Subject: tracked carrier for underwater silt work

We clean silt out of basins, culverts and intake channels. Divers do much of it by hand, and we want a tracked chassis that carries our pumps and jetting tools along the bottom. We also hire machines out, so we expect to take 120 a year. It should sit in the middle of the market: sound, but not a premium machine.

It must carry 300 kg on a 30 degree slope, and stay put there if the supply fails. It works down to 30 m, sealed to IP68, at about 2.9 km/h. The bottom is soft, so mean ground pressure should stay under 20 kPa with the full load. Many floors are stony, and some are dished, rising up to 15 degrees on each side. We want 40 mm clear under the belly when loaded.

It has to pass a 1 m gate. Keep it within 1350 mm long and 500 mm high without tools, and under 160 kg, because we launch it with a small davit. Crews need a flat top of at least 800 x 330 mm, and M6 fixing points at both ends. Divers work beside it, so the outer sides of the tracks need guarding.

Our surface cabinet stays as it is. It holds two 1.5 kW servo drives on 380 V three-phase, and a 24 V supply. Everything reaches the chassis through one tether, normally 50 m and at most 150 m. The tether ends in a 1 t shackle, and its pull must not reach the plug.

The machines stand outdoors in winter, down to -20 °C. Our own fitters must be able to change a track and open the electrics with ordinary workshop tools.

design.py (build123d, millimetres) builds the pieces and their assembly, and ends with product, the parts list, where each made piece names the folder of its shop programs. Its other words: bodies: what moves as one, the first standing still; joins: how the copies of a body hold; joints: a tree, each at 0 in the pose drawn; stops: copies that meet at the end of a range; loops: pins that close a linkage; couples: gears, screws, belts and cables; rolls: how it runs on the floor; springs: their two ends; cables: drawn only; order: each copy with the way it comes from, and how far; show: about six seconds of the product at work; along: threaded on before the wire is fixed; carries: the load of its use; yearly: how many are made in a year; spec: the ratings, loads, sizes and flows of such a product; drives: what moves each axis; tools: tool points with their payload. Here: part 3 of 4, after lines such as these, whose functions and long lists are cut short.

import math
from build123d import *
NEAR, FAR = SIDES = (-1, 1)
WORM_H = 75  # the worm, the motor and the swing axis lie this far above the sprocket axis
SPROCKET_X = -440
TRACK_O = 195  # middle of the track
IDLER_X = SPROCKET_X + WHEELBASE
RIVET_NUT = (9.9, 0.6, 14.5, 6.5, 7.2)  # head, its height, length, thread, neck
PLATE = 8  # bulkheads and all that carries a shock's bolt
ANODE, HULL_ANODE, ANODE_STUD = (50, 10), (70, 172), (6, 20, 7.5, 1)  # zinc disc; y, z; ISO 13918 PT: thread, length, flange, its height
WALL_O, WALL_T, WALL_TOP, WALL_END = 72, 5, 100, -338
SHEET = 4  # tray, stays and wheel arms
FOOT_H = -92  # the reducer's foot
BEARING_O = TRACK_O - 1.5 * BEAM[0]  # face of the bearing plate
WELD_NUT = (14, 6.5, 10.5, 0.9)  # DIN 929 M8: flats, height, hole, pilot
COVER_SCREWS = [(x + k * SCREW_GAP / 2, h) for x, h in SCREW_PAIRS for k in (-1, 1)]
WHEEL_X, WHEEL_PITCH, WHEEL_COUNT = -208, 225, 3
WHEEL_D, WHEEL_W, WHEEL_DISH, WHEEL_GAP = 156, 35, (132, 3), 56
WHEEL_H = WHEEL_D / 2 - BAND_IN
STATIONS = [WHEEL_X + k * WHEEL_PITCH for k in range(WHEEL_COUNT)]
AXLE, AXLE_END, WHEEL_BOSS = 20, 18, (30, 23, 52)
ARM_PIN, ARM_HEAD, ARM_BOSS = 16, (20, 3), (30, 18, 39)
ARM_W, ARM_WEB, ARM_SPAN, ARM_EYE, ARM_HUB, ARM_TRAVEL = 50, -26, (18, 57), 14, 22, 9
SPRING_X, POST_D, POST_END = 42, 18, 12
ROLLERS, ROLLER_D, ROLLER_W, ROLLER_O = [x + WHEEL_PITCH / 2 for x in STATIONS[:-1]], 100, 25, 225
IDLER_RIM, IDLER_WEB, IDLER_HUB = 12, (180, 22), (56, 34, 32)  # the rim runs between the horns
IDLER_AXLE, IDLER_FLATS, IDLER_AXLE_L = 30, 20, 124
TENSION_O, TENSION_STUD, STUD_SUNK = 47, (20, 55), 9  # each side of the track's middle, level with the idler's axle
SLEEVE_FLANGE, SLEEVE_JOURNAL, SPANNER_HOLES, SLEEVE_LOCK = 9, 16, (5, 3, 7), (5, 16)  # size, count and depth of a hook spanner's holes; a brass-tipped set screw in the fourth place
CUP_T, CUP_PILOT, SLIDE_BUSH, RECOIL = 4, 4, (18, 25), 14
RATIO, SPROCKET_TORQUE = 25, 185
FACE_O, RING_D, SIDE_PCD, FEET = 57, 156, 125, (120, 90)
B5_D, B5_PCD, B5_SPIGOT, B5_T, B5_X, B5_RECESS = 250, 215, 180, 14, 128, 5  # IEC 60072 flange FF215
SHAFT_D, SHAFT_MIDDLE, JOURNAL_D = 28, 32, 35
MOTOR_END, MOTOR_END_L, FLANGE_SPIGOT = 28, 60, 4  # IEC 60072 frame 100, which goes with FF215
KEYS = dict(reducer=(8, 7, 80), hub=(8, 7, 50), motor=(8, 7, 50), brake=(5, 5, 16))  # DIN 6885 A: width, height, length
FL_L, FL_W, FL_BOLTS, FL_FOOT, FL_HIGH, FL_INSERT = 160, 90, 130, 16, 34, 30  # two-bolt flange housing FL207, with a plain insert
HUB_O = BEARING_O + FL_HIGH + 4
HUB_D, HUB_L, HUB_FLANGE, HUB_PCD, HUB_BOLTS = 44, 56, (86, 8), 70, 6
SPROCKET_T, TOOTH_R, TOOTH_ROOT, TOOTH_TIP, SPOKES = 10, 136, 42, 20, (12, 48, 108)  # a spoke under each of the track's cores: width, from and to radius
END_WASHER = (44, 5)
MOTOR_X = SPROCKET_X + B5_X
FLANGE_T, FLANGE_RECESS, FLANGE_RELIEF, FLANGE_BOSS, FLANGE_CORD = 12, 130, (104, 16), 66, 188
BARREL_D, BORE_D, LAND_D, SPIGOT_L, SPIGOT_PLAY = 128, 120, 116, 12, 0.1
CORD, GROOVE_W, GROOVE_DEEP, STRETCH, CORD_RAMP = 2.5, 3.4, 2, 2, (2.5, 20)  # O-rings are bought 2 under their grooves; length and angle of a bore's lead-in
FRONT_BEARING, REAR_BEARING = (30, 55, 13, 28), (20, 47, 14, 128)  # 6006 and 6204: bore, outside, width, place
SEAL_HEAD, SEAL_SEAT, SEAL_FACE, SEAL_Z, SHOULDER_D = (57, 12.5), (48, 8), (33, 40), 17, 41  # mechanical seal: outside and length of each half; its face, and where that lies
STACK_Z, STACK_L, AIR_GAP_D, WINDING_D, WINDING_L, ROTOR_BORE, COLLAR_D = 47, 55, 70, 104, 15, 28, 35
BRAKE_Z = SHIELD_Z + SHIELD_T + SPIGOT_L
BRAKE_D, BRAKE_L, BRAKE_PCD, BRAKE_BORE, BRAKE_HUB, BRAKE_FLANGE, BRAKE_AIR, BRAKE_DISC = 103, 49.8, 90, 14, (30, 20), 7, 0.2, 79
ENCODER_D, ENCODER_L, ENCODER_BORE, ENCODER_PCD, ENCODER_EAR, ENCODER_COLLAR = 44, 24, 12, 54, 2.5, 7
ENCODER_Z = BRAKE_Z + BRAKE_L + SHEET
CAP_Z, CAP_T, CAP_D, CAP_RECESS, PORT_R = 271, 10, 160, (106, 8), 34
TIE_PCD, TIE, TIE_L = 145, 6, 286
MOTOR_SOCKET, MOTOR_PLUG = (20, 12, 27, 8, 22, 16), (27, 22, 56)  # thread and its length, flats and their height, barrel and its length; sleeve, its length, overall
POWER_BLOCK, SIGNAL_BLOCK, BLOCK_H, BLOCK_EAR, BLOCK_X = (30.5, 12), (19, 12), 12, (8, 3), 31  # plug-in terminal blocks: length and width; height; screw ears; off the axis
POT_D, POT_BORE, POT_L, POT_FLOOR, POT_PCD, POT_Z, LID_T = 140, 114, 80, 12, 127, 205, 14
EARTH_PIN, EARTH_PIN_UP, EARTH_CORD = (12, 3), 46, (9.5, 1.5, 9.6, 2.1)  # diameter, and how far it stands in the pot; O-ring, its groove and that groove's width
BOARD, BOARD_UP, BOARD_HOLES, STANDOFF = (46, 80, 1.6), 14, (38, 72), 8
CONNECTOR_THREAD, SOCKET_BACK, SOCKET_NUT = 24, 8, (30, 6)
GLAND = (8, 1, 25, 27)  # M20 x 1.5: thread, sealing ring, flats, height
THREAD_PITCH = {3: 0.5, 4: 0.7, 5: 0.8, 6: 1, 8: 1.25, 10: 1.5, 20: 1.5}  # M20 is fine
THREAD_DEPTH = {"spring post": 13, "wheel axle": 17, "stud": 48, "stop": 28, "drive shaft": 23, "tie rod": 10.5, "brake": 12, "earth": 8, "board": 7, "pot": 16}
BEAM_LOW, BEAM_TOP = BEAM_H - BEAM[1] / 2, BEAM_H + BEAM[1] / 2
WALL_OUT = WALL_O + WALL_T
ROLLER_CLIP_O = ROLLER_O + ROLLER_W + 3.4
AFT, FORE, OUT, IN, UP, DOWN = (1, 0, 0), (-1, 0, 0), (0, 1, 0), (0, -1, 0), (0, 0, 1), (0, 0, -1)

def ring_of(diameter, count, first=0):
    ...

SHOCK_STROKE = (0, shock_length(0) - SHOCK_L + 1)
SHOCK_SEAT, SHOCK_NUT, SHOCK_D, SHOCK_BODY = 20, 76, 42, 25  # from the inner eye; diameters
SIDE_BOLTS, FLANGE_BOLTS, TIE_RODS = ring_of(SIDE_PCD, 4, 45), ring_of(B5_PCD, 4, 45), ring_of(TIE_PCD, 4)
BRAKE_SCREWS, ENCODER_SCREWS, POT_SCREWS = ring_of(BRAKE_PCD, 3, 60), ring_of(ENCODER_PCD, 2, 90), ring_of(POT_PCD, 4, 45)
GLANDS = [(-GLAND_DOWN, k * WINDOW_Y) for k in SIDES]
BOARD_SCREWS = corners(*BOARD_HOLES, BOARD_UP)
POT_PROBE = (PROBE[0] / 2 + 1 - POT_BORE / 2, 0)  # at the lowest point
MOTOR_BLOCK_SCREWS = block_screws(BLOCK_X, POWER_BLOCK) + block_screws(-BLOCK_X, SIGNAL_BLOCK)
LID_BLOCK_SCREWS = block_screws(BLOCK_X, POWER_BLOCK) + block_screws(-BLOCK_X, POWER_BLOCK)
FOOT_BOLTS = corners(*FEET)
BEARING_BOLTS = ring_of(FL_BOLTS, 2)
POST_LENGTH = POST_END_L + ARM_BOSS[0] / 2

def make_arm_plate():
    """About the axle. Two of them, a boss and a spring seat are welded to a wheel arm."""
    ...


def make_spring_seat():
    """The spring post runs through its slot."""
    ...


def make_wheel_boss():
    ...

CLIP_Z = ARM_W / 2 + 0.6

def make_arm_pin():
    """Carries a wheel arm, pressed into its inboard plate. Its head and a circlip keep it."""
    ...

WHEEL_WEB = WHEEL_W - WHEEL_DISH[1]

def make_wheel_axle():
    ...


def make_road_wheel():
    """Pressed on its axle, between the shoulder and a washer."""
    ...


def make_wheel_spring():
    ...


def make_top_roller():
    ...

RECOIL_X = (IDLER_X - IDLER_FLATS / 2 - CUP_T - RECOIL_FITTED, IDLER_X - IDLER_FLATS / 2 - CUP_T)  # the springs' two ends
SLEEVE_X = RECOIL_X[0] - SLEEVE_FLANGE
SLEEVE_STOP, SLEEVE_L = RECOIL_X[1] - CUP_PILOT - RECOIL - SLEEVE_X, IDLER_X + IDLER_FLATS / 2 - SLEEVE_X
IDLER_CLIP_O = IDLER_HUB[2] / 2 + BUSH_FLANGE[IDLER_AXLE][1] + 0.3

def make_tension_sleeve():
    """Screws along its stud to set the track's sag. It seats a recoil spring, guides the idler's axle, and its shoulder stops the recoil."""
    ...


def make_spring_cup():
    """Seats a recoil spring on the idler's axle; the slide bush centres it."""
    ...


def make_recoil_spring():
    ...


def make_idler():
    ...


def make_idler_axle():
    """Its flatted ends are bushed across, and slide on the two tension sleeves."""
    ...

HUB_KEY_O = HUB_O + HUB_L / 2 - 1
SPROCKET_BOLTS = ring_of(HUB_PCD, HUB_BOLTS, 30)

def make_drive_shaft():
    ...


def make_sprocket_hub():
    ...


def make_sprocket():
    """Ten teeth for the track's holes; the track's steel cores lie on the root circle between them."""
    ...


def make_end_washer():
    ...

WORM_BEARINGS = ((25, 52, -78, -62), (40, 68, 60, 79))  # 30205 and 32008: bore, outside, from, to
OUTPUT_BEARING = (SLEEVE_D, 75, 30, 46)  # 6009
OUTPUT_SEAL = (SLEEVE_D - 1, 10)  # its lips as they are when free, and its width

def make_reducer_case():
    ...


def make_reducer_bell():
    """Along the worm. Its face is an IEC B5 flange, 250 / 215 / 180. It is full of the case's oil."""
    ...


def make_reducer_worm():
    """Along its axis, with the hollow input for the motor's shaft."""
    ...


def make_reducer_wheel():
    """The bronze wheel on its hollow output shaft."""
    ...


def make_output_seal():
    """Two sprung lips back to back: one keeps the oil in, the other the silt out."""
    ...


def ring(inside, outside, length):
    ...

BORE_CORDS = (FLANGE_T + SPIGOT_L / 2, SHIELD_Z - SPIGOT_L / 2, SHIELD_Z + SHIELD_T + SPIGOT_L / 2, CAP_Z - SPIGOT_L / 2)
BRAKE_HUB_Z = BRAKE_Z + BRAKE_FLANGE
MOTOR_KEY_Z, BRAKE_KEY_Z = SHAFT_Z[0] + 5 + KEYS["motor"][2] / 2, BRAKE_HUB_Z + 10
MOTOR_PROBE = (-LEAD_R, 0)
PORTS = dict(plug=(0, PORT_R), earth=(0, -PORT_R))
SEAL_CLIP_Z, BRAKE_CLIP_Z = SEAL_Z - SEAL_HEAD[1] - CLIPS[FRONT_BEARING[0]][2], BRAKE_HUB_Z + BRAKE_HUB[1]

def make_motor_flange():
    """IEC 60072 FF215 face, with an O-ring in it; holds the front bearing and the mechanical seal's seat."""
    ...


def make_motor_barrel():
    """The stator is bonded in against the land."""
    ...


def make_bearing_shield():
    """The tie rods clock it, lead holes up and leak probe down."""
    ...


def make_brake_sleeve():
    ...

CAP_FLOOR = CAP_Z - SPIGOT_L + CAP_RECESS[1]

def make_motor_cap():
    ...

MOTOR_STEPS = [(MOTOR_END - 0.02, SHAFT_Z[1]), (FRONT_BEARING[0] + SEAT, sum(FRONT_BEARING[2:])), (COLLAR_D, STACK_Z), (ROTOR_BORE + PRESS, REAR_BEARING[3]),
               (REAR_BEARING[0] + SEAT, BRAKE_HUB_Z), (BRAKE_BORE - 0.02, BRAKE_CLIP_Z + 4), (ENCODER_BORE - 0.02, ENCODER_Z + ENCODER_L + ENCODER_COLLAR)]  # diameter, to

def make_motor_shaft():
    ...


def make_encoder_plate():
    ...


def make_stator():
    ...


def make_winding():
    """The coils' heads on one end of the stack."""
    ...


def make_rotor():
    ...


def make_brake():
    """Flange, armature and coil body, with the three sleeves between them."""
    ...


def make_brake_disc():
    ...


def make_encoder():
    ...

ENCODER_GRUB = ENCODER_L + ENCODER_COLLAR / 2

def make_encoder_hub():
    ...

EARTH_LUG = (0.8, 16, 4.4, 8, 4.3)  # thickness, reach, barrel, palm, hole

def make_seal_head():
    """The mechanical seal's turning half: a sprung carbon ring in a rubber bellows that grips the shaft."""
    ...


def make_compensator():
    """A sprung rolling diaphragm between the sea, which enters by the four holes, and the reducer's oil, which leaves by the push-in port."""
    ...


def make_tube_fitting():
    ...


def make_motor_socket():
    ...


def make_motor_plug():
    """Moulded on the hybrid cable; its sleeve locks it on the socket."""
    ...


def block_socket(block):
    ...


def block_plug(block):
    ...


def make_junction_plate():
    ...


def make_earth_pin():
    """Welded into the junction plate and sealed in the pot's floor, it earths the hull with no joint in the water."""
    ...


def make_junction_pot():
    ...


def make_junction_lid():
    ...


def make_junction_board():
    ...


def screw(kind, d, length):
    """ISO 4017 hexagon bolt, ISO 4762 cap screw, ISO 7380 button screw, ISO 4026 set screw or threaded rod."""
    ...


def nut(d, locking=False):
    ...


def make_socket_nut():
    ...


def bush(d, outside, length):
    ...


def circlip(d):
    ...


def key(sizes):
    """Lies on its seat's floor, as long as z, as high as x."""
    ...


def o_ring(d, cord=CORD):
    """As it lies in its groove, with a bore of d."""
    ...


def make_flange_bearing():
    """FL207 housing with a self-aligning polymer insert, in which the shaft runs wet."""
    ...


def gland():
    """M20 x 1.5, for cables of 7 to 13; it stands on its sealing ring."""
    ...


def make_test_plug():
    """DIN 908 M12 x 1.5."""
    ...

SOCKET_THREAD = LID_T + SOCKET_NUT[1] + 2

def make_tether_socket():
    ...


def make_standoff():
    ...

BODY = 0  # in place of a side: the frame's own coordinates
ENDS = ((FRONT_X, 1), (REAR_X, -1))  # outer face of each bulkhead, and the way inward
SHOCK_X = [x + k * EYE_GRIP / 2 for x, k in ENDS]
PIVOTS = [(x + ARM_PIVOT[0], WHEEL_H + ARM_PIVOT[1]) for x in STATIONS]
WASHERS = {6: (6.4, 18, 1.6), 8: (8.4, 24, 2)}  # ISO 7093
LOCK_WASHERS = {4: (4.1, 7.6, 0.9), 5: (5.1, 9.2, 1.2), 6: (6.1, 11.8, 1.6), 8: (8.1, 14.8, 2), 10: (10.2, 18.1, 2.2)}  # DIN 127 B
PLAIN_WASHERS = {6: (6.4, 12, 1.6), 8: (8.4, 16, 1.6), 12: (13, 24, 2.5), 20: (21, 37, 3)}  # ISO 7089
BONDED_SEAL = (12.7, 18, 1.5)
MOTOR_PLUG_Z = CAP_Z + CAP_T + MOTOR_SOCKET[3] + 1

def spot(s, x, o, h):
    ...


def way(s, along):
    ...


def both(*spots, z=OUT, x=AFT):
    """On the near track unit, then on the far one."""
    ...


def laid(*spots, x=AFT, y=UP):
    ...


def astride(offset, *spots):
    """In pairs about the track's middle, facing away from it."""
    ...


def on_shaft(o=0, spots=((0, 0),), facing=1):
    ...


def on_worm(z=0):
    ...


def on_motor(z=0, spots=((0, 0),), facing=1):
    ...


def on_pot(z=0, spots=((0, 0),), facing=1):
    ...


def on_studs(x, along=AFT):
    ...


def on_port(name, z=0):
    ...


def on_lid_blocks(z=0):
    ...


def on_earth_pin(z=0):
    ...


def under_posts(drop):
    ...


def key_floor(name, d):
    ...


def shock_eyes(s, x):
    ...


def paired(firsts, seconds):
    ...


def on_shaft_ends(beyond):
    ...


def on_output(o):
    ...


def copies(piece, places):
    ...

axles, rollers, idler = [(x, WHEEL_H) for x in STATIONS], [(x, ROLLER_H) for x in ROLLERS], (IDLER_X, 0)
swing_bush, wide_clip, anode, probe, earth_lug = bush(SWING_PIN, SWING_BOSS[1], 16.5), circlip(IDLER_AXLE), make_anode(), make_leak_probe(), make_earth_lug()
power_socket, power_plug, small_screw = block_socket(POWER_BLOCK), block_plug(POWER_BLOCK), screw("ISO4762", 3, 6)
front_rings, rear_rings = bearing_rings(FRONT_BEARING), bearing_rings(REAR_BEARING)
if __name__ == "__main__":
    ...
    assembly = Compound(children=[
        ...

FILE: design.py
        *copies(make_arm_plate(), laid(*[(x, TRACK_O + k * (ARM_W - SHEET) / 2, h) for x, h in axles for k in (-1, 1)])),  # Arm plate
        *copies(make_spring_seat(), both(*[(x, TRACK_O, h + ARM_WEB - SHEET / 2) for x, h in axles], z=UP)),  # Spring seat
        *copies(make_wheel_boss(), both(*[(x, TRACK_O - WHEEL_BOSS[2] / 2, h) for x, h in axles])),  # Wheel boss
        *copies(bush(ARM_PIN, ARM_BOSS[1], 17), astride(ARM_BOSS[2] / 2, *PIVOTS)),  # Arm bush
        *copies(make_arm_pin(), both(*[(x, TRACK_O, h) for x, h in PIVOTS])),  # Arm pin
        *copies(circlip(ARM_PIN), both(*[(x, TRACK_O + CLIP_Z + 0.05, h) for x, h in PIVOTS])),  # Arm circlip
        *copies(swing_bush, astride(WHEEL_BOSS[2] / 2, *axles)),  # Wheel bush
        *copies(make_wheel_axle(), both(*[(x, TRACK_O, h) for x, h in axles])),  # Wheel axle
        *copies(make_road_wheel(), astride(WHEEL_GAP / 2, *axles)),  # Road wheel
        *copies(ring(*WASHERS[8]), astride(WHEEL_GAP / 2 + WHEEL_WEB, *axles)),  # Wheel washer
        *copies(ring(*LOCK_WASHERS[8]), astride(WHEEL_GAP / 2 + WHEEL_WEB + WASHERS[8][2], *axles)),  # Wheel lock washer
        *copies(screw("ISO4017", 8, 16), astride(WHEEL_GAP / 2 + WHEEL_WEB + WASHERS[8][2] + LOCK_WASHERS[8][2], *axles)),  # Wheel screw
        *copies(make_wheel_spring(), both(*[(x + SPRING_X, TRACK_O, WHEEL_H + ARM_WEB) for x in STATIONS], z=UP)),  # Wheel spring
        *copies(ring(*WASHERS[6]), under_posts(POST_LENGTH)),  # Rebound washer
        *copies(ring(*LOCK_WASHERS[6]), under_posts(POST_LENGTH + WASHERS[6][2])),  # Rebound lock washer
        *copies(screw("ISO4017", 6, 12), under_posts(POST_LENGTH + WASHERS[6][2] + LOCK_WASHERS[6][2])),  # Rebound screw
        *copies(make_top_roller(), both(*[(x, ROLLER_O, h) for x, h in rollers])),  # Top roller
        *copies(ring(*PLAIN_WASHERS[20]), both(*[(x, ROLLER_CLIP_O - PLAIN_WASHERS[20][2], h) for x, h in rollers])),  # Roller washer
        *copies(circlip(AXLE), both(*[(x, ROLLER_CLIP_O + 0.05, h) for x, h in rollers])),  # Roller circlip

        *copies(make_tension_sleeve(), on_studs(SLEEVE_X)),  # Tension sleeve
        *copies(screw("ISO4026", *SLEEVE_LOCK), [at * Pos(TENSION_STUD[0] / 2 + SLEEVE_LOCK[1], 0, 0) * Rot(0, 90, 0) for at in on_studs(SLEEVE_X + SLEEVE_FLANGE / 2)]),  # Sleeve set screw
        *copies(make_recoil_spring(), on_studs(RECOIL_X[0])),  # Recoil spring
        *copies(make_spring_cup(), on_studs(RECOIL_X[1], FORE)),  # Spring cup
        *copies(make_idler(), both((IDLER_X, TRACK_O, 0))),  # Idler
        *copies(bush(IDLER_AXLE, IDLER_HUB[1], 16), astride(IDLER_HUB[2] / 2, idler)),  # Idler bush
        *copies(make_idler_axle(), both((IDLER_X, TRACK_O, 0))),  # Idler axle
        *copies(wide_clip, astride(IDLER_CLIP_O + 0.05, idler)),  # Idler circlip
        *copies(ring(SLEEVE_JOURNAL, *SLIDE_BUSH), on_studs(IDLER_X + IDLER_FLATS / 2 - 0.5, FORE)),  # Slide bush
        *copies(ring(*WASHERS[8]), on_studs(SLEEVE_X + SLEEVE_L)),  # Stop washer
        *copies(ring(*LOCK_WASHERS[8]), on_studs(SLEEVE_X + SLEEVE_L + WASHERS[8][2])),  # Stop lock washer
        *copies(screw("ISO4017", 8, 30), on_studs(SLEEVE_X + SLEEVE_L + WASHERS[8][2] + LOCK_WASHERS[8][2])),  # Stop screw

        *copies(make_drive_shaft(), on_shaft()),  # Drive shaft
        *copies(key(KEYS["reducer"]), on_shaft(0, key_floor("reducer", SHAFT_D))),  # Reducer key
        *copies(key(KEYS["hub"]), on_shaft(HUB_KEY_O, key_floor("hub", SHAFT_D))),  # Hub key
        *copies(make_flange_bearing(), on_shaft(BEARING_O)),  # Flange bearing
        *copies(ring(*PLAIN_WASHERS[12]), on_shaft(BEARING_O + FL_FOOT, BEARING_BOLTS)),  # Bearing washer
        *copies(screw("ISO4017", 12, 45), on_shaft(BEARING_O + FL_FOOT + PLAIN_WASHERS[12][2], BEARING_BOLTS)),  # Bearing bolt
        *copies(nut(12, True), on_shaft(BEARING_O - PLATE, BEARING_BOLTS, -1)),  # Bearing nut
        *copies(make_sprocket_hub(), on_shaft(HUB_O)),  # Sprocket hub
        *copies(make_sprocket(), on_shaft(TRACK_O - SPROCKET_T / 2)),  # Sprocket
        *copies(ring(*PLAIN_WASHERS[8]), on_shaft(TRACK_O - SPROCKET_T / 2, SPROCKET_BOLTS, -1)),  # Sprocket washer
        *copies(screw("ISO4017", 8, 20), on_shaft(TRACK_O - SPROCKET_T / 2 - PLAIN_WASHERS[8][2], SPROCKET_BOLTS, -1)),  # Sprocket bolt
        *copies(make_end_washer(), on_shaft_ends(0)),  # End washer
        *copies(ring(*LOCK_WASHERS[10]), on_shaft_ends(END_WASHER[1])),  # End lock washer
        *copies(screw("ISO4017", 10, 25), on_shaft_ends(END_WASHER[1] + LOCK_WASHERS[10][2])),  # End bolt

        *copies(make_reducer_case(), both((SPROCKET_X, 0, 0), z=UP)),  # Reducer case
        *copies(make_reducer_bell(), on_worm()),  # Reducer bell
        *copies(make_reducer_worm(), on_worm()),  # Reducer worm
        *copies(make_reducer_wheel(), on_shaft()),  # Reducer wheel
        *copies(ring(*WORM_BEARINGS[0][:2], WORM_BEARINGS[0][3] - WORM_BEARINGS[0][2]), on_worm(WORM_BEARINGS[0][2])),  # Worm end bearing
        *copies(ring(*WORM_BEARINGS[1][:2], WORM_BEARINGS[1][3] - WORM_BEARINGS[1][2]), on_worm(WORM_BEARINGS[1][2])),  # Worm input bearing
        *copies(ring(*OUTPUT_BEARING[:2], OUTPUT_BEARING[3] - OUTPUT_BEARING[2]), on_output(OUTPUT_BEARING[2])),  # Output bearing
        *copies(make_output_seal(), on_output(FACE_O - 0.5 - OUTPUT_SEAL[1] / 2)),  # Output seal
        *copies(ring(*LOCK_WASHERS[8]), on_shaft(WALL_OUT, SIDE_BOLTS)),  # Side lock washer
        *copies(screw("ISO4017", 8, 35), on_shaft(WALL_OUT + LOCK_WASHERS[8][2], SIDE_BOLTS)),  # Side bolt
        *copies(screw("ISO7380", 10, 20), both(*[(SPROCKET_X + x, o, FOOT_H - SHEET) for x, o in FOOT_BOLTS], z=DOWN)),  # Foot screw
        *copies(screw("ISO4017", 12, 45), on_motor(-B5_T, FLANGE_BOLTS, -1)),  # Flange bolt
        *copies(nut(12, True), on_motor(FLANGE_T, FLANGE_BOLTS)),  # Flange nut

        *copies(make_motor_flange(), on_motor()),  # Motor flange
        *copies(make_motor_barrel(), on_motor()),  # Motor barrel
        *copies(make_bearing_shield(), on_motor()),  # Bearing shield
        *copies(make_brake_sleeve(), on_motor()),  # Brake sleeve
        *copies(make_motor_cap(), on_motor()),  # Motor cap
        *copies(make_motor_shaft(), on_motor()),  # Motor shaft
        *copies(make_stator(), on_motor(STACK_Z)),  # Stator
        *copies(make_winding(), paired(on_motor(STACK_Z, facing=-1), on_motor(STACK_Z + STACK_L))),  # Winding
        *copies(make_rotor(), on_motor(STACK_Z)),  # Rotor
        *copies(front_rings[0], on_motor(FRONT_BEARING[3])),  # Front bearing inner
        *copies(front_rings[1], on_motor(FRONT_BEARING[3])),  # Front bearing outer
        *copies(rear_rings[0], on_motor(REAR_BEARING[3])),  # Rear bearing inner
        *copies(rear_rings[1], on_motor(REAR_BEARING[3])),  # Rear bearing outer
        *copies(ring(SEAL_FACE[0], *SEAL_SEAT), on_motor(SEAL_Z)),  # Seal seat
        *copies(make_seal_head(), on_motor(SEAL_Z)),  # Seal head
        *copies(wide_clip, on_motor(SEAL_CLIP_Z + 0.1)),  # Seal circlip
        *copies(o_ring(FLANGE_CORD), on_motor(GROOVE_DEEP - CORD / 2)),  # Flange O-ring
        *copies(o_ring(BORE_D - 2 * GROOVE_DEEP), [at * Pos(0, 0, z) for at in on_motor() for z in BORE_CORDS]),  # Housing O-ring
        *copies(key(KEYS["motor"]), on_motor(MOTOR_KEY_Z, key_floor("motor", MOTOR_END))),  # Motor key
        *copies(key(KEYS["brake"]), on_motor(BRAKE_KEY_Z, key_floor("brake", BRAKE_BORE))),  # Brake key
        *copies(make_brake(), on_motor(BRAKE_Z)),  # Brake
        *copies(make_brake_disc(), on_motor(BRAKE_HUB_Z)),  # Brake disc
        *copies(circlip(BRAKE_BORE), on_motor(BRAKE_CLIP_Z + 0.05)),  # Brake circlip
        *copies(make_encoder_plate(), on_motor(ENCODER_Z - SHEET / 2)),  # Encoder plate
        *copies(ring(*LOCK_WASHERS[5]), on_motor(ENCODER_Z, BRAKE_SCREWS)),  # Brake lock washer
        *copies(screw("ISO4762", 5, 65), on_motor(ENCODER_Z + LOCK_WASHERS[5][2], BRAKE_SCREWS)),  # Brake screw
        *copies(make_encoder(), on_motor(ENCODER_Z)),  # Encoder
        *copies(make_encoder_hub(), on_motor(ENCODER_Z)),  # Encoder hub
        *copies(screw("ISO4026", 3, 3), [at * Rot(0, 90, 0) for at in on_motor(ENCODER_Z + ENCODER_GRUB, [(MOTOR_STEPS[-1][0] / 2 + 3, 0)])]),  # Encoder set screw

        *copies(small_screw, on_motor(ENCODER_Z + ENCODER_EAR, ENCODER_SCREWS)),  # Encoder screw
        *copies(power_socket, on_motor(ENCODER_Z, [(BLOCK_X, 0)])),  # Power socket
        *copies(power_plug, on_motor(ENCODER_Z + BLOCK_H, [(BLOCK_X, 0)])),  # Power plug
        *copies(block_socket(SIGNAL_BLOCK), on_motor(ENCODER_Z, [(-BLOCK_X, 0)])),  # Signal socket
        *copies(block_plug(SIGNAL_BLOCK), on_motor(ENCODER_Z + BLOCK_H, [(-BLOCK_X, 0)])),  # Signal plug
        *copies(small_screw, on_motor(ENCODER_Z + BLOCK_EAR[1], MOTOR_BLOCK_SCREWS)),  # Block screw
        *copies(probe, on_motor(REAR_BEARING[3], [MOTOR_PROBE], -1)),  # Leak probe
        *copies(earth_lug, on_motor(CAP_FLOOR, [PORTS["earth"]], -1)),  # Earth lug
        *copies(ring(*LOCK_WASHERS[4]), on_motor(CAP_FLOOR - EARTH_LUG[0], [PORTS["earth"]], -1)),  # Earth lock washer
        *copies(screw("ISO4762", 4, 8), on_motor(CAP_FLOOR - EARTH_LUG[0] - LOCK_WASHERS[4][2], [PORTS["earth"]], -1)),  # Earth screw
        *copies(make_motor_socket(), on_motor(CAP_Z + CAP_T)),  # Motor socket
        *copies(make_motor_plug(), on_motor(MOTOR_PLUG_Z)),  # Motor plug
        *copies(ring(*BONDED_SEAL), on_motor(CAP_Z + CAP_T, [PORTS["plug"]])),  # Plug seal
        *copies(make_test_plug(), on_motor(CAP_Z + CAP_T + BONDED_SEAL[2], [PORTS["plug"]])),  # Test plug
        *copies(screw("ROD", TIE, TIE_L), on_motor(FLANGE_T - 1.5 * TIE + TIE_L, TIE_RODS)),  # Tie rod
        *copies(nut(TIE, True), on_motor(CAP_Z + CAP_T, TIE_RODS)),  # Tie nut
        *copies(ring(*BONDED_SEAL), on_port("filler")),  # Filler seal
        *copies(make_test_plug(), on_port("filler", BONDED_SEAL[2])),  # Filler plug
        *copies(make_tube_fitting(), on_port("tube")),  # Tube fitting
        *copies(make_compensator(), on_port("compensator")),  # Compensator
        *copies(anode, on_port("anode")),  # Drive anode
        *copies(ring(*LOCK_WASHERS[6]), on_port("anode", ANODE[1])),  # Anode lock washer
        *copies(screw("ISO4762", 6, 20), on_port("anode", ANODE[1] + LOCK_WASHERS[6][2])),  # Anode screw

        *copies(make_junction_plate(), on_pot(-WALL_T / 2)),  # Junction plate
        *copies(make_earth_pin(), on_pot(0, [(EARTH_PIN_UP, 0)])),  # Earth pin
        *copies(o_ring(EARTH_CORD[2], EARTH_CORD[1]), on_pot(POT_FLOOR / 2, [(EARTH_PIN_UP, 0)])),  # Earth O-ring
        *copies(make_junction_pot(), on_pot()),  # Junction pot
        *copies(ring(*PLAIN_WASHERS[6]), on_pot(-WALL_T, POT_SCREWS, -1)),  # Pot washer
        *copies(screw("ISO4017", 6, 20), on_pot(-WALL_T - PLAIN_WASHERS[6][2], POT_SCREWS, -1)),  # Pot screw
        on_earth_pin() * earth_lug,  # Hull lug-1
        on_earth_pin(EARTH_LUG[0]) * ring(*LOCK_WASHERS[4]),  # Hull lock washer-1
        on_earth_pin(EARTH_LUG[0] + LOCK_WASHERS[4][2]) * screw("ISO4762", 4, 8),  # Hull screw-1
        *copies(probe, on_pot(POT_FLOOR, [POT_PROBE])),  # Pot probe
        *copies(make_junction_lid(), on_pot(POT_L)),  # Junction lid
        *copies(o_ring(POT_BORE - 2 * GROOVE_DEEP), on_pot(POT_L - SPIGOT_L / 2)),  # Lid O-ring
        *copies(ring(*PLAIN_WASHERS[6]), on_pot(POT_L + LID_T, POT_SCREWS)),  # Lid washer
        *copies(screw("ISO4762", 6, 30), on_pot(POT_L + LID_T + PLAIN_WASHERS[6][2], POT_SCREWS)),  # Lid screw
        *copies(gland(), on_pot(0, GLANDS, -1)),  # Pot gland
        *copies(ring(20.2, GLAND[2], GLAND[1]), on_pot(0, GLANDS, -1)),  # Pot gland ring
        *copies(make_tether_socket(), on_pot(POT_L + LID_T)),  # Tether socket
        *copies(make_socket_nut(), on_pot(POT_L, facing=-1)),  # Socket nut
        *copies(power_socket, on_lid_blocks()),  # Lid socket
        *copies(power_plug, on_lid_blocks(BLOCK_H)),  # Lid plug
        *copies(screw("ISO4762", 3, 8), on_pot(POT_L - BLOCK_EAR[1], LID_BLOCK_SCREWS, -1)),  # Lid socket screw
        *copies(make_standoff(), on_pot(POT_FLOOR, BOARD_SCREWS)),  # Standoff
        *copies(make_junction_board(), on_pot(POT_FLOOR + STANDOFF, [(BOARD_UP, 0)])),  # Junction board
        *copies(small_screw, on_pot(POT_FLOOR + STANDOFF + BOARD[2], BOARD_SCREWS)),  # Board screw
    ])


# ---------------------------------------------------------------- pieces
STEEL, STAINLESS, ALUMINIUM, POLYMER = "structural steel S355", "stainless steel 316", "aluminium 6061-T6", "HDPE"
WEAR_STEEL, ACETAL = "wear steel 450 HB", "acetal (POM)"
BLACK, GREY = "black paint", "#5a5f60 paint"
REDUCER = f"worm reducer size 75, {RATIO} to 1, input 100 B5 with bore 28 and no seal, output bore 28 with double seals, to run full of oil, IP68"
MOTOR = "frameless synchronous servo motor 120 x 55, 380 V 1.5 kW, 1500 rpm, 9.5 N m, with thermal switch and earth lead"
SHOCK = "coil-over damper, ball eyes 8 mm, 172 long, stroke 20, 207 N/mm, with preload nut and bump stop"
BRAKE = "spring-applied holding brake with friction flange, size 08, 8 N m, 24 V 25 W, bore 14"
ENCODER = "hollow-shaft absolute encoder, single turn, BiSS-C, 5 V, bore 12"
FACE_SEAL = "mechanical face seal type 301 for a 30 shaft, carbon on ceramic, FKM, 6 bar, 10 m/s"
WET_CONNECTOR = "underwater connector, keyed socket M20 x 1.5 with face seal and moulded plug, 4 power contacts 600 V 10 A and 10 signal contacts, 30 bar"
POWER_TYPE, SIGNAL_TYPE = "keyed plug-in terminal block with screw ears, 4 poles, 630 V 12 A", "keyed plug-in terminal block with screw ears, 10 poles in two rows, 160 V 8 A"
GLAND_TYPE = "nylon gland M20 x 1.5 with sealing ring, for cables of 7 to 13 mm, IP68 to 5 bar"


def made(material, finish, *names, **more):
    return {name: dict(folder=name.lower().replace(" ", "_"), material=material, finish=finish, **more) for name in names}


def bought(what, material, finish, grams, *names, **more):
    return {name: dict(bought=what, material=material, finish=finish, grams=grams, **more) for name in names}


def fasteners(finish, **kinds):
    return {name.replace("_", " "): dict(bought=what, material=STAINLESS, finish=finish) for name, what in kinds.items()}


def thread(male, d, start, stop, pitch=None):
    return {"male": male, "d": d, "pitch": pitch or THREAD_PITCH[d], "from": start, "to": stop}


def stud(d, length, pitch=None):
    return [thread(True, d, (0, 0, 0), (0, 0, -length), pitch)]


CASE_THREADS = [thread(False, 8, (x, k * FACE_O, z), (x, k * (FACE_O - 18), z)) for k in SIDES for x, z in ring_of(SIDE_PCD, 8)] + [
    thread(False, 10, (x, y, FOOT_H), (x, y, FOOT_H + 19)) for x, y in FOOT_BOLTS]
BODY_STEEL = ["Deck plate", "Deck rail", "Deck end", "Deck stringer", "Post", "Brace", "Bulkhead", "Clevis bridge", "Clevis cheek", "Pin plate", "Pin plate web", "Tow tube", "Tether lug", "Junction plate"]
UNIT_STEEL = ["Side wall", "Lug plate", "Pivot cheek", "Swing boss", "Boss web", "Upright", "Tray rail", "Reducer spacer", "Cradle tube", "Bearing plate", "Drive arm", "Side beam",
              "Beam cap", "Rear arm", "Rear web", "Roller stub", "Cross tube", "Idler arm", "Stay post", "Front stay", "Rear stay"]
HOUSING = ["Motor flange", "Motor barrel", "Bearing shield", "Brake sleeve", "Motor cap"]
PIECES = {
    **made(STEEL, BLACK, *BODY_STEEL, *UNIT_STEEL, "Near tray", "Far tray", "Arm boss", "Spring post", "Arm plate", "Spring seat", "Wheel boss", "End washer"),
    **made(STAINLESS, "stainless steel", "Arm pin", "Wheel axle", "Idler axle", "Drive shaft", "Sprocket hub", "Motor shaft", "Roller stub", "Spring cup", "Tension sleeve", "Earth pin"),
    **made(STAINLESS, BLACK, "Swing pin"),
    **made(WEAR_STEEL, BLACK, "Sprocket"),
    **made(ALUMINIUM, "#f9607a paint", "Cover"),
    **made(ALUMINIUM, "black anodised aluminium", *HOUSING),  # joint faces and the seats of earth lug and anode are masked bare and greased: one earthed body, which the anode guards
    **made(ALUMINIUM, "black anodised aluminium", "Motor flange", threads=[thread(False, TIE, (x, y, FLANGE_T), (x, y, FLANGE_T - THREAD_DEPTH["tie rod"])) for x, y in TIE_RODS]),
    **made(ALUMINIUM, "aluminium", "Encoder plate"),
    **made(POLYMER, "#6d7075 plastic", "Road wheel", "Top roller"),
    **made(POLYMER, "black plastic", "Idler"),
    **made(ACETAL, "black plastic", "Junction pot", "Junction lid"),
    **made("spring steel", BLACK, "Wheel spring"),
    **made("FR4", "green plastic", "Junction board"),
    **bought("rubber track 150 x 80 x 32, steel cores and cords", "rubber", "black rubber", 10500, "Track"),
    **bought(REDUCER, "aluminium A380", "aluminium", 4000, "Reducer case", threads=CASE_THREADS),
    **bought(REDUCER, "aluminium A380", GREY, 1100, "Reducer bell"),
    **bought(REDUCER, "case-hardening steel 16MnCr5", "bright steel", 950, "Reducer worm"),
    **bought(REDUCER, "phosphor bronze", "blackened steel", 1900, "Reducer wheel"),  # a bronze rim on a steel sleeve
    **bought(REDUCER, "bearing steel 100Cr6", "bright steel", 150, "Worm end bearing"),
    **bought(REDUCER, "bearing steel 100Cr6", "bright steel", 250, "Worm input bearing", "Output bearing"),
    **bought(REDUCER, "rubber FKM", "black rubber", 40, "Output seal"),
    **bought(MOTOR, "electrical steel M270-35A", "grey steel", 2365, "Stator"),
    **bought(MOTOR, "copper", "copper", 300, "Winding"),
    **bought(MOTOR, "electrical steel M270-35A", "bright steel", 1145, "Rotor"),
    **bought(BRAKE, "mild steel S235", "zinc steel", 1787, "Brake"),
    **bought(BRAKE, "steel hub, aluminium disc with linings", "black linings", 130, "Brake disc"),
    **bought(ENCODER, ALUMINIUM, "black plastic", 70, "Encoder"),
    **bought(ENCODER, "brass C360", "brass", 25, "Encoder hub", threads=[thread(False, 3, (ENCODER_BORE / 2 + 3, 0, ENCODER_GRUB), (ENCODER_BORE / 2, 0, ENCODER_GRUB))]),
    **bought(SHOCK, ALUMINIUM, "aluminium", 90, "Shock rod", "Shock body"),
    **bought(SHOCK, "spring steel", BLACK, 230, "Shock spring"),
    **bought("two-bolt flange housing FL207 in glass-filled PBT, with a self-aligning plain polymer insert for use under water, bore 35", "PBT-GF30", "black plastic", 290, "Flange bearing"),
    **bought("sealed ball bearing 6006, 30 x 55 x 13", "bearing steel 100Cr6", "bright steel", 45, "Front bearing inner"),
    **bought("sealed ball bearing 6006, 30 x 55 x 13", "bearing steel 100Cr6", "bright steel", 70, "Front bearing outer"),
    **{f"Rear bearing {part}": {"bought": "BEARING 6204"} for part in ("inner", "outer")},
    **{name: {"bought": f"ORING {d - 2 * GROOVE_DEEP - STRETCH}x{CORD}"} for name, d in (("Housing O-ring", BORE_D), ("Lid O-ring", POT_BORE))},
    "Flange O-ring": {"bought": f"ORING {FLANGE_CORD}x{CORD}"},
    "Earth O-ring": {"bought": f"ORING {EARTH_CORD[0]}x{EARTH_CORD[1]}"},
    **bought(FACE_SEAL, "ceramic", "white ceramic", 25, "Seal seat"),
    **bought(FACE_SEAL, STAINLESS, "stainless steel", 50, "Seal head"),
    **bought("oil pressure compensator, 110 ml, sprung to 0.2 bar over the water outside, M8 stud, push-in port for 6 mm tube", ACETAL, "black plastic", 220, "Compensator", threads=stud(8, FLANGE_T - 1)),
    **bought("push-in fitting M10 x 1 with O-ring, for 6 mm tube, stainless", STAINLESS, "stainless steel", 16, "Tube fitting", threads=stud(10, 8, 1)),
    **bought("sacrificial disc anode 50 x 10, hole 6.6", "zinc", "zinc", 125, "Drive anode", "Hull anode"),
    **bought("flanged plain bush 20 x 23 x 16.5, flange 30, POM", ACETAL, "dark grey plastic", 3.06, "Swing bush", "Wheel bush"),
    **bought("flanged plain bush 30 x 34 x 16, flange 42, POM", ACETAL, "dark grey plastic", 5.9, "Idler bush"),
    **bought("flanged plain bush 16 x 18 x 17, flange 24, POM", ACETAL, "dark grey plastic", 1.6, "Arm bush"),
    **bought("plain bush 16 x 18 x 25, POM", ACETAL, "dark grey plastic", 1.9, "Slide bush"),
    **bought("die spring ISO 10243, 50 x 89 free length, medium load, 140 N/mm, ground ends, epoxy coated", "spring steel", "blue paint", 480, "Recoil spring"),
    **bought("shaft circlip DIN 471 30 x 1.5, groove 28.6 x 1.6", "stainless spring steel 301", "stainless steel", 3.3, "Idler circlip", "Seal circlip"),
    **bought("shaft circlip DIN 471 14 x 1, groove 13.4 x 1.1", "stainless spring steel 301", "stainless steel", 0.6, "Brake circlip"),
    **bought("shaft circlip DIN 471 20 x 1.2, groove 19 x 1.3", "stainless spring steel 301", "stainless steel", 1.3, "Roller circlip"),
    "Swing clip": {"bought": "DIN6799 12", "material": "stainless spring steel 301", "finish": "stainless steel"},
    **bought("shaft circlip DIN 471 16 x 1, groove 15.2 x 1.1", "stainless spring steel 301", "stainless steel", 0.8, "Arm circlip"),
    **{f"{name.title()} key": dict(bought=f"parallel key DIN6885 A {w} x {h} x {length}, stainless", material=STAINLESS, finish="stainless steel") for name, (w, h, length) in KEYS.items()},
    **{name: dict(bought=f"large washer ISO7093 M{d}, {WASHERS[d][1]} x {WASHERS[d][2]}, stainless", material=STAINLESS, finish="stainless steel")
       for name, d in (("Rebound washer", 6), ("Wheel washer", 8), ("Stop washer", 8))},
    **{f"{name} lock washer": dict(bought=f"split lock washer M{d}, stainless A4", material=STAINLESS, finish="stainless steel")
       for name, d in (("Earth", 4), ("Hull", 4), ("Brake", 5), ("Anode", 6), ("Rebound", 6), ("Wheel", 8), ("Stop", 8), ("Side", 8), ("End", 10))},
    **bought("threaded stud M20 x 1.5, 55 long, stainless A4-70", STAINLESS, "stainless steel", 122, "Tension stud", threads=stud(TENSION_STUD[0], TENSION_STUD[1] - STUD_SUNK)),
    **bought("blind rivet nut M6, reduced head, sheet 0.5-3, stainless", STAINLESS, "stainless steel", 3.4, "Rivet nut",
             threads=[thread(False, 6, (0, 0, RIVET_NUT[1] - RIVET_NUT[2] + RIVET_NUT[3]), (0, 0, RIVET_NUT[1] - RIVET_NUT[2]))]),
    **bought("hexagon weld nut DIN 929 M8, stainless", STAINLESS, BLACK, 6, "Stay nut", threads=[thread(False, 8, (0, 0, -WELD_NUT[3]), (0, 0, WELD_NUT[1]))]),
    **bought("weld stud M6 x 20, ISO 13918 PT, stainless", STAINLESS, "stainless steel", 4, "Anode stud", threads=[thread(True, 6, (0, 0, 2), (0, 0, ANODE_STUD[1]))]),
    **bought("rubber edge strip for 8 mm plate, 145 long", "rubber", "black rubber", 6, "Edge strip"),
    **bought(WET_CONNECTOR, STAINLESS, "stainless steel", 75, "Motor socket", threads=stud(*MOTOR_SOCKET[:2], 1.5)),
    **bought(WET_CONNECTOR, ACETAL, "black plastic", 45, "Motor plug"),
    **bought(POWER_TYPE, "PA6 V0", "green plastic", 7, "Power socket", "Power plug", "Lid socket", "Lid plug"),
    **bought(SIGNAL_TYPE, "PA6 V0", "green plastic", 5, "Signal socket", "Signal plug"),
    **bought("tinned ring terminal M4 for two cores of 1.5 mm2", "copper", "tin", 1, "Earth lug", "Hull lug"),
    **bought(GLAND_TYPE, "PA6", "black plastic", 12, "Pot gland", threads=stud(20, GLAND[0], 1.5)),
    **bought(GLAND_TYPE, "rubber", "black rubber", 0.3, "Pot gland ring"),
    **bought("screw plug DIN908 M12x1.5, stainless, hexagon socket 6", STAINLESS, "stainless steel", 13.4, "Test plug", "Filler plug", threads=stud(12, 12, 1.5)),
    **bought("bonded seal M12, 12.7 x 18 x 1.5, nitrile, 400 bar", STAINLESS, "stainless steel", 1.1, "Plug seal", "Filler seal"),
    **bought("two-electrode leak probe, M3 stud", ACETAL, "white plastic", 2, "Leak probe", "Pot probe", threads=stud(3, 5)),
    **bought("underwater bulkhead connector M24 x 1.5, 8 power contacts 600 V 10 A and 22 signal contacts, earthed shell, with face seal", STAINLESS, "stainless steel", 190, "Tether socket",
             threads=stud(CONNECTOR_THREAD, SOCKET_THREAD, 1.5)),
    **bought("thin panel nut M24 x 1.5, hexagon 30, stainless", STAINLESS, "stainless steel", 16, "Socket nut", threads=[thread(False, CONNECTOR_THREAD, (0, 0, 0), (0, 0, SOCKET_NUT[1]), 1.5)]),
    **bought("brass board pillar M3 x 8, stud 6 long", "brass", "brass", 1.78, "Standoff", threads=stud(3, 6) + [thread(False, 3, (0, 0, STANDOFF), (0, 0, 2))]),
    # Cover, foot, sprocket, end, wheel, stop, encoder and board screws are set with thread locker.
    **fasteners("blackened steel", Cover_screw="ISO7380 M8x14", Eye_screw="ISO7380 M8x55", Foot_screw="ISO7380 M10x20"),
    "Flange bolt": {"bought": "ISO4017 M12x45", "finish": "#a8965a paint"},
    **fasteners("stainless steel", Eye_nut="ISO7040 M8", Wheel_screw="ISO4017 M8x16", Rebound_screw="ISO4017 M6x12", Roller_washer="ISO7089 M20", Thrust_washer="ISO7089 M20", Stop_screw="ISO4017 M8x30",
                Bearing_washer="ISO7089 M12", Bearing_bolt="ISO4017 M12x45", Bearing_nut="ISO7040 M12", Anode_screw="ISO4762 M6x20", Anode_nut="ISO7040 M6",
                Sprocket_washer="ISO7089 M8", Sprocket_bolt="ISO4017 M8x20", End_bolt="ISO4017 M10x25", Side_bolt="ISO4017 M8x35", Flange_nut="ISO7040 M12",
                Brake_screw="ISO4762 M5x65", Encoder_screw="ISO4762 M3x6", Encoder_set_screw="ISO4026 M3x3", Sleeve_set_screw="ISO4026 M5x16", Block_screw="ISO4762 M3x6", Earth_screw="ISO4762 M4x8", Hull_screw="ISO4762 M4x8",
                Tie_rod=f"ROD M{TIE}x{TIE_L}", Tie_nut="ISO7040 M6", Pot_washer="ISO7089 M6", Pot_screw="ISO4017 M6x20", Lid_washer="ISO7089 M6", Lid_screw="ISO4762 M6x30",
                Lid_socket_screw="ISO4762 M3x8", Board_screw="ISO4762 M3x6")}


# ---------------------------------------------------------------- bodies, joints and order
# Copies are numbered by what owns them: a side, a wheel station or a corner of the frame. This many go to each owner, if not one.
PER = {name: count for count, names in {
    2: ["Lug plate", "Pivot cheek", "Swing boss", "Boss web", "Beam cap", "Thrust washer", "Roller stub", "Top roller", "Roller washer", "Roller circlip", "Idler arm", "Tension stud", "Tension sleeve", "Sleeve set screw", "Spring cup",
        "Recoil spring", "Idler bush", "Idler circlip", "Slide bush", "Stop washer", "Stop lock washer", "Stop screw", "Bearing washer", "Bearing bolt", "Bearing nut",
        "End washer", "End lock washer", "End bolt", "Output bearing", "Output seal", "Winding", "Encoder screw", "Swing bush",
        "Arm plate", "Arm bush", "Wheel bush", "Road wheel", "Wheel washer", "Wheel lock washer", "Wheel screw"],
    3: ["Brake lock washer", "Brake screw"],
    4: ["Reducer spacer", "Side lock washer", "Side bolt", "Foot screw", "Flange bolt", "Flange nut", "Housing O-ring", "Tie rod", "Tie nut", "Block screw", "Rivet nut"],
    HUB_BOLTS: ["Sprocket washer", "Sprocket bolt"],
    len(COVER_SCREWS): ["Stay nut", "Cover screw"]}.items() for name in names}
REDUCER_FIXED = ["Reducer case", "Reducer bell", "Worm end bearing", "Worm input bearing", "Output bearing", "Output seal"]
FLANGE_FITTINGS = ["Filler seal", "Filler plug", "Tube fitting", "Compensator", "Drive anode", "Anode lock washer", "Anode screw"]
MOTOR_FIXED = [*HOUSING, "Stator", "Winding", "Front bearing outer", "Rear bearing outer", "Seal seat", "Flange O-ring", "Housing O-ring", "Brake", "Encoder plate", "Brake lock washer", "Brake screw",
               "Encoder", "Encoder screw", "Power socket", "Power plug", "Signal socket", "Signal plug", "Block screw", "Leak probe", "Earth lug", "Earth lock washer", "Earth screw",
               "Motor socket", "Motor plug", "Plug seal", "Test plug", "Tie rod", "Tie nut", *FLANGE_FITTINGS]
BODIES, JOINTS, JOINS, STOPS, LOOPS, COUPLES, SPRINGS, DRIVES, CABLES = {"frame": ["Deck plate-1"]}, [], [], [], [], [], [], [], []


def of(owner, *names):
    return [f"{name}-{owner * PER.get(name, 1) + k + 1}" for name in names for k in range(PER.get(name, 1))]


def every(owners, *names):
    return [copy for owner in owners for copy in of(owner, *names)]


def one(owner, name, k=0):
    return of(owner, name)[k]


def join(kind, firsts, seconds):
    """Pairs two lists in order; the shorter is repeated."""
    count = max(len(firsts), len(seconds))
    JOINS.extend([firsts[k * len(firsts) // count], seconds[k * len(seconds) // count], kind] for k in range(count))


def joint(name, kind, on, members, at, axis, **more):
    BODIES[name] = members
    JOINTS.append({"name": name, "type": kind, "on": on, "moves": name, "at": at, "axis": axis, **more})


def put(names, comes=UP, travel=80, s=BODY):
    return {"put": names, "from": way(s, comes), "travel": travel}


def bend(names, s, *moves):
    """A way in of several straight moves, given from the place outward."""
    return {"put": names, "path": [way(s, move) for move in moves]}


def group(name, steps):
    return {"group": name, "steps": steps}


def cable(d, finish, *through):
    CABLES.append({"d": d, "finish": finish, "through": list(through)})


def deck_frame():
    """MIG welded upside down on the bench."""
    for k in (0, 1):
        join("weld", of(k, "Deck rail"), every((0, 1), "Deck end"))
        join("weld", of(k, "Deck stringer"), every((0, 1), "Deck end"))
        join("weld", ["Deck plate-1"], of(k, "Deck rail", "Deck end"))  # stitch welds
        posts = every((2 * k, 2 * k + 1), "Post")
        join("weld", posts, of(k, "Deck end"))
        join("weld", posts, of(k, "Bulkhead"))
        join("weld", of(k, "Clevis bridge"), of(k, "Bulkhead", "Clevis cheek"))
        join("weld", of(k, "Pin plate web"), of(k, "Bulkhead", "Pin plate"))
    join("weld", every(range(4), "Brace"), every(range(4), "Post"))
    join("weld", every(range(4), "Brace"), every((1, 0, 0, 1), "Deck stringer"))
    for tie in ("Junction plate-1", "Tow tube-1"):
        join("weld", [tie], every((2, 3), "Post"))
    join("weld", ["Tether lug-1", "Earth pin-1", "Anode stud-1"], ["Tow tube-1", "Junction plate-1", "Bulkhead-2"])
    join("crimp", every(range(4), "Rivet nut"), every(range(4), "Post"))
    return [{"put": ["Deck end-1"]}, put(every((0, 1), "Deck rail"), DOWN), put(every((0, 1), "Deck stringer"), DOWN), put(["Deck end-2"], AFT),
            put(every(range(4), "Post"), DOWN), put(every(range(4), "Brace"), DOWN, 200), put(every((0, 1), "Bulkhead"), DOWN, 200), put(every((0, 1), "Clevis bridge"), DOWN, 200),
            put(every((0, 1), "Clevis cheek"), DOWN, 200), put(every((0, 1), "Pin plate web"), DOWN), put(every((0, 1), "Pin plate"), DOWN), put(["Tow tube-1"], AFT), put(["Tether lug-1"], AFT),
            put(["Junction plate-1"], AFT), put(["Earth pin-1"], AFT), put(["Deck plate-1"]), *[bend([name], BODY, (-travel, 0, 0), (0, 0, -80)) for name, travel in (("Anode stud-1", 5), ("Hull anode-1", 22), ("Anode nut-1", 12))],
            put(every((0, 1), "Rivet nut"), FORE, 20), put(every((2, 3), "Rivet nut"), AFT, 20), put(every((0, 1), "Edge strip"), FORE, 20)]


def track_frame(s, i, stations, tray):
    """MIG welded in a jig; its bosses are reamed in line afterwards."""
    wall, beam = of(i, "Side wall"), of(i, "Side beam")
    lugs, cheeks = of(i, "Lug plate"), of(i, "Pivot cheek")
    join("weld", wall, [lugs[0], cheeks[0], tray, *of(i, "Upright", "Reducer spacer", "Cradle tube")])
    join("weld", [tray], of(i, "Upright", "Tray rail"))
    join("weld", cheeks, of(i, "Swing boss"))
    for ties in (of(i, "Swing boss"), cheeks, wall + of(i, "Rear web")):
        join("weld", of(i, "Boss web"), ties)
    join("weld", of(i, "Bearing plate"), of(i, "Cradle tube", "Drive arm"))
    join("weld", beam, of(i, "Beam cap", "Drive arm", "Rear arm", "Roller stub", "Cross tube", "Stay post") + every(stations, "Arm boss", "Spring post"))
    join("weld", of(i, "Idler arm"), of(i, "Cross tube"))
    join("weld", of(i, "Idler arm"), of(i, "Tension stud"))
    join("weld", of(i, "Rear arm"), [cheeks[1], *of(i, "Rear web")])
    join("weld", of(i, "Rear web"), [lugs[1], cheeks[1]])
    stays, nuts = of(i, "Front stay", "Rear stay"), of(i, "Stay nut")
    for ties in (of(i, "Stay post", "Cross tube"), nuts):
        join("weld", ties, stays)
    return [*[group(name, [{"put": [name]}, put(nuts[4 * k:4 * k + 4], IN, 20, s)]) for k, name in enumerate(stays)],
            {"put": beam}, put([one(i, "Beam cap", 0)], FORE, 20), put([one(i, "Beam cap", 1)], AFT, 20),
            put(every(stations, "Arm boss", "Spring post"), DOWN, s=s), put(of(i, "Roller stub", "Stay post"), OUT, s=s), put(of(i, "Cross tube"), OUT, 140, s),
            *pairwise(of(i, "Idler arm"), s), put(of(i, "Tension stud"), AFT),
            *[put([f"@{name}"], OUT, s=s) for name in stays], put(of(i, "Drive arm", "Rear arm"), IN, s=s), put(of(i, "Bearing plate"), IN, s=s), put(of(i, "Cradle tube"), IN, s=s),
            put(wall, IN, s=s), put(of(i, "Reducer spacer"), IN, s=s), put([tray], DOWN, s=s), put(of(i, "Tray rail"), IN, s=s),
            put(of(i, "Rear web"), UP, s=s), put(cheeks, IN, s=s), put([one(i, "Swing boss", 0)], FORE), put([one(i, "Swing boss", 1)], AFT),
            put(of(i, "Boss web"), UP, s=s), put(lugs, UP, s=s), put(of(i, "Upright"), UP, 200, s)]


def motor(s, i):
    """Built from the flange aft; the cap's leads are plugged in before it is closed, and the housing is tested under pressure through its plug.
    Stood on its nose, the reducer and its bell are then filled with oil; tipped nearly level with the filler uppermost, which lets the air out of the
    flange's recess, they are topped up and plugged. The compensator keeps the oil 0.2 bar above the sea, which is all that the
    output seals and the flange's O-ring hold; the mechanical seal runs in the oil and holds the depth."""
    cords = of(i, "Housing O-ring")
    join("press", of(i, "Motor shaft"), of(i, "Rotor", "Front bearing inner", "Rear bearing inner", "Seal head"))
    join("press", of(i, "Motor flange"), of(i, "Seal seat", "Front bearing outer"))
    join("snap", of(i, "Motor shaft"), of(i, "Seal circlip", "Brake circlip"))
    join("glue", of(i, "Stator"), of(i, "Motor barrel"))
    return [group(f"rotor {i}", [{"put": of(i, "Motor shaft")}, put(of(i, "Rotor"), AFT, 220), put(of(i, "Front bearing inner", "Front bearing outer"), FORE, 110),
                                 put(of(i, "Rear bearing inner", "Rear bearing outer"), AFT, 130)]),
            group(f"stator {i}", [{"put": of(i, "Motor barrel")}, put(of(i, "Stator", "Winding"), AFT, 130)]),
            group(f"shield {i}", [{"put": of(i, "Bearing shield")}, put([cords[1]], FORE, 20), put([cords[2]], AFT, 20), put(of(i, "Leak probe"), FORE, 20)]),
            group(f"cap {i}", [{"put": of(i, "Motor cap")}, put([cords[3]], FORE, 20), *[put(of(i, name), FORE, 30) for name in ("Earth lug", "Earth lock washer", "Earth screw")],
                               *[put(of(i, name), AFT, 30) for name in ("Motor socket", "Plug seal", "Test plug")]]),
            {"put": of(i, "Motor flange")}, put(of(i, "Flange O-ring"), FORE, 20), put([cords[0]], AFT, 20), put([f"@rotor {i}"], AFT, 110),
            put(of(i, "Seal seat", "Seal head"), FORE, 100), put(of(i, "Seal circlip"), FORE),
            put([f"@stator {i}"], AFT, 250), put([f"@shield {i}"], AFT, 140), bend(of(i, "Brake key"), s, (0, 0, 6), (100, 0, 0)), bend(of(i, "Motor key"), s, (0, 0, 6), (-60, 0, 0)),
            put(of(i, "Brake", "Brake disc"), AFT, 100), *[put(of(i, name), AFT) for name in ("Brake circlip", "Encoder plate", "Brake lock washer", "Brake screw")],
            put(of(i, "Encoder", "Encoder hub"), AFT), put(of(i, "Encoder screw"), AFT), put(of(i, "Encoder set screw"), UP, 130, s),
            put(of(i, "Power socket", "Signal socket"), AFT), put(of(i, "Block screw"), AFT), put(of(i, "Brake sleeve"), AFT, 130), put(of(i, "Power plug", "Signal plug"), AFT),
            put([f"@cap {i}"], AFT), put(of(i, "Tie rod"), AFT, TIE_L + 15), put(of(i, "Tie nut"), AFT), put(of(i, "Motor plug"), AFT, 30),
            put(of(i, *REDUCER_FIXED, "Reducer worm", "Reducer wheel"), FORE), put(of(i, "Flange bolt"), FORE, 50), put(of(i, "Flange nut"), AFT, 30), *[put(of(i, name), AFT, 30) for name in FLANGE_FITTINGS]]


def pairwise(names, s, travel=60):
    """Inboard and outboard copies go on from their own sides."""
    return [put(names[::2], IN, travel, s), put(names[1::2], OUT, travel, s)]


def wheel_station(s, w, unit):
    """A sprung arm with a pair of road wheels on one live axle."""
    x, (pivot_x, pivot_h) = STATIONS[w % WHEEL_COUNT], PIVOTS[w % WHEEL_COUNT]
    arm, wheels = f"{unit} arm {w % WHEEL_COUNT + 1}", f"{unit} wheels {w % WHEEL_COUNT + 1}"
    joint(arm, "hinge", unit, of(w, "Arm plate", "Spring seat", "Wheel boss", "Wheel bush", "Arm pin", "Arm circlip"), spot(s, pivot_x, TRACK_O, pivot_h), -s * way(s, OUT), range=[0, ARM_TRAVEL])
    joint(wheels, "hinge", arm, of(w, "Wheel axle", "Road wheel", "Wheel washer", "Wheel lock washer", "Wheel screw"), spot(s, x, TRACK_O, WHEEL_H), s * way(s, OUT))
    STOPS.extend({"joint": arm, "at": at, "between": of(w, "Spring seat", stop)} for at, stop in ((0, "Rebound washer"), (ARM_TRAVEL, "Spring post")))
    SPRINGS.append({"copy": one(w, "Wheel spring"), "from": [unit, spot(s, x + SPRING_X, TRACK_O, BEAM_LOW)], "to": [arm, spot(s, x + SPRING_X, TRACK_O, WHEEL_H + ARM_WEB)]})
    for tie in ("Wheel boss", "Spring seat"):
        join("weld", of(w, "Arm plate"), of(w, tie))
    join("press", of(w, "Wheel boss"), of(w, "Wheel bush"))
    join("press", of(w, "Arm boss"), of(w, "Arm bush"))
    join("press", of(w, "Wheel axle"), of(w, "Road wheel"))
    join("press", of(w, "Arm pin"), [one(w, "Arm plate")])
    join("snap", of(w, "Arm pin"), of(w, "Arm circlip"))
    return [group(arm, [{"put": of(w, "Wheel boss")}, *pairwise(of(w, "Arm plate"), s), put(of(w, "Spring seat"), DOWN, s=s), *pairwise(of(w, "Wheel bush"), s),
                        put(of(w, "Wheel axle"), IN, 90, s), *[step for name in ("Road wheel", "Wheel washer", "Wheel lock washer", "Wheel screw") for step in pairwise(of(w, name), s)]]),
            *[bend([name], s, (0, 20 * k, 0), (0, 0, -150)) for k, name in zip((-1, 1), of(w, "Arm bush"))], put(of(w, "Wheel spring"), DOWN, 110, s), put([f"@{arm}"], DOWN, 160, s),
            *[bend(of(w, name), s, (0, o, 0), (-20, 0, 0), (0, 0, -200)) for name, o in (("Arm pin", -54), ("Arm circlip", 5))],
            *[put(of(w, name), DOWN, 70, s) for name in ("Rebound washer", "Rebound lock washer", "Rebound screw")]]


def tensioner(s, i, unit):
    """The idler's axle slides on two sleeves, level with it, so the track's pull cannot cock it. The springs hold it against the stop washers up to
    4760 N, more than twice the drive's peak pull, and give 14 mm when a stone is caught. They are captive on the sleeves, so their preload stays as these
    are screwed 4 in or 22 out to set the sag, and a set screw locks each on its stud. To change a track, a ring under each stop washer draws the idler back."""
    recoil = f"{unit} recoil"
    joint(recoil, "slide", unit, of(i, "Idler axle", "Idler circlip", "Slide bush", "Spring cup"), spot(s, IDLER_X, TRACK_O, 0), AFT, range=[-RECOIL, 0])
    joint(f"{unit} idler", "hinge", recoil, of(i, "Idler", "Idler bush"), spot(s, IDLER_X, TRACK_O, 0), s * way(s, OUT))
    STOPS.append({"joint": recoil, "at": -RECOIL, "between": [one(i, "Spring cup"), one(i, "Tension sleeve")]})
    STOPS.append({"joint": recoil, "at": 0, "between": [one(i, "Idler axle"), one(i, "Stop washer")]})
    for k, spring in zip((-1, 1), of(i, "Recoil spring")):
        first, last = (spot(s, x, TRACK_O + k * TENSION_O, 0) for x in RECOIL_X)
        SPRINGS.append({"copy": spring, "from": [unit, first], "to": [recoil, last]})
    join("press", of(i, "Idler"), of(i, "Idler bush"))
    join("press", of(i, "Idler axle"), of(i, "Slide bush"))
    join("press", of(i, "Spring cup"), of(i, "Slide bush"))
    join("snap", of(i, "Idler axle"), of(i, "Idler circlip"))
    return [group(f"idler {i}", [{"put": of(i, "Idler")}, *pairwise(of(i, "Idler bush"), s), put(of(i, "Idler axle"), OUT, 100, s), *pairwise(of(i, "Idler circlip"), s),
                                 put(of(i, "Slide bush"), AFT, 30), put(of(i, "Spring cup"), FORE, 20)]),
            put(of(i, "Tension sleeve"), AFT, 110), put(of(i, "Sleeve set screw"), UP, 20, s), put(of(i, "Recoil spring"), AFT, 110), put([f"@idler {i}"], AFT, 140),
            *[put(of(i, name), AFT, 40) for name in ("Stop washer", "Stop lock washer", "Stop screw")]]


def sprocket_drive(s, i, unit):
    sprocket, rotor = f"{unit} sprocket", f"{unit} rotor"
    joint(sprocket, "hinge", unit, of(i, "Drive shaft", "Reducer key", "Hub key", "Sprocket hub", "Sprocket", "Sprocket washer", "Sprocket bolt",
                                      "End washer", "End lock washer", "End bolt", "Reducer wheel"), spot(s, SPROCKET_X, TRACK_O, 0), s * way(s, OUT))
    joint(rotor, "hinge", unit, of(i, "Motor shaft", "Rotor", "Front bearing inner", "Rear bearing inner", "Seal head", "Seal circlip", "Motor key", "Brake key", "Brake disc", "Brake circlip",
                                   "Encoder hub", "Encoder set screw", "Reducer worm"),
          spot(s, MOTOR_X, 0, WORM_H), AFT)
    COUPLES.append({"follows": rotor, "drive": sprocket, "ratio": RATIO, "between": of(i, "Reducer worm", "Reducer wheel"), "unit": True})
    # 9.5 N m and 1500 rpm, through 25 to 1 at 78%, give 2.9 km/h. A slope of 30 degrees with 300 kg asks 154 N m.
    DRIVES.append({"joint": sprocket, "by": of(i, "Stator", "Rotor"), "rated": SPROCKET_TORQUE, "peak": 280, "speed": 360, "brake": True})
    return [group(f"drive {i}", motor(s, i)), put([f"@drive {i}"], UP, 260, s), put(of(i, "Foot screw"), DOWN, 30, s), put(of(i, "Side lock washer"), OUT, 10, s), put(of(i, "Side bolt"), OUT, 40, s),
            group(f"shaft {i}", [{"put": of(i, "Drive shaft")}, put(of(i, "Reducer key"), AFT, 20)]), put([f"@shaft {i}"], OUT, 300, s),
            put(of(i, "Flange bearing"), OUT, 110, s), put(of(i, "Bearing washer"), OUT, 30, s), put(of(i, "Bearing bolt"), OUT, 50, s),
            bend(of(i, "Bearing nut"), s, (0, -22, 0), (0, 0, -160)), put(of(i, "Hub key"), AFT, 20),
            group(sprocket, [{"put": of(i, "Sprocket hub")}, *[put(of(i, name), IN, s=s) for name in ("Sprocket", "Sprocket washer", "Sprocket bolt")]]),
            bend([f"@{sprocket}"], s, (0, HUB_L, 0), (-220, 0, 0)), *[step for name in ("End washer", "End lock washer", "End bolt") for step in pairwise(of(i, name), s, 26)]]


def shock(s, c, unit):
    inner, outer = shock_eyes(s, SHOCK_X[c % 2])
    rod_end, body = (f"{unit} {('front', 'rear')[c % 2]} shock{part}" for part in (" eye", ""))
    along = (outer - inner).normalized()
    joint(rod_end, "hinge", "frame", of(c, "Shock rod"), inner, AFT)
    joint(body, "slide", rod_end, of(c, "Shock body"), inner, along, range=list(SHOCK_STROKE))
    LOOPS.append({"between": [body, unit], "at": outer, "axis": AFT})
    SPRINGS.append({"copy": one(c, "Shock spring"), "from": [rod_end, inner + along * SHOCK_SEAT], "to": [body, inner + along * SHOCK_NUT]})
    inward = ENDS[c % 2][1]
    return [{"put": of(c, "Shock rod", "Shock body", "Shock spring"), "path": [(0, 0, 28), (0, 110 * s, 0), (0, 300 * s, 120)]},
            bend(every((c, c + 4), "Eye screw"), BODY, (-58, 0, 0), (0, 0, 80), (-200 * inward, 0, 0)),
            bend(every((c, c + 4), "Eye nut"), BODY, (12, 0, 0), *([(0, 0, 55), (-90, 0, 0)] if inward > 0 else [(0, 0, -160)]))]
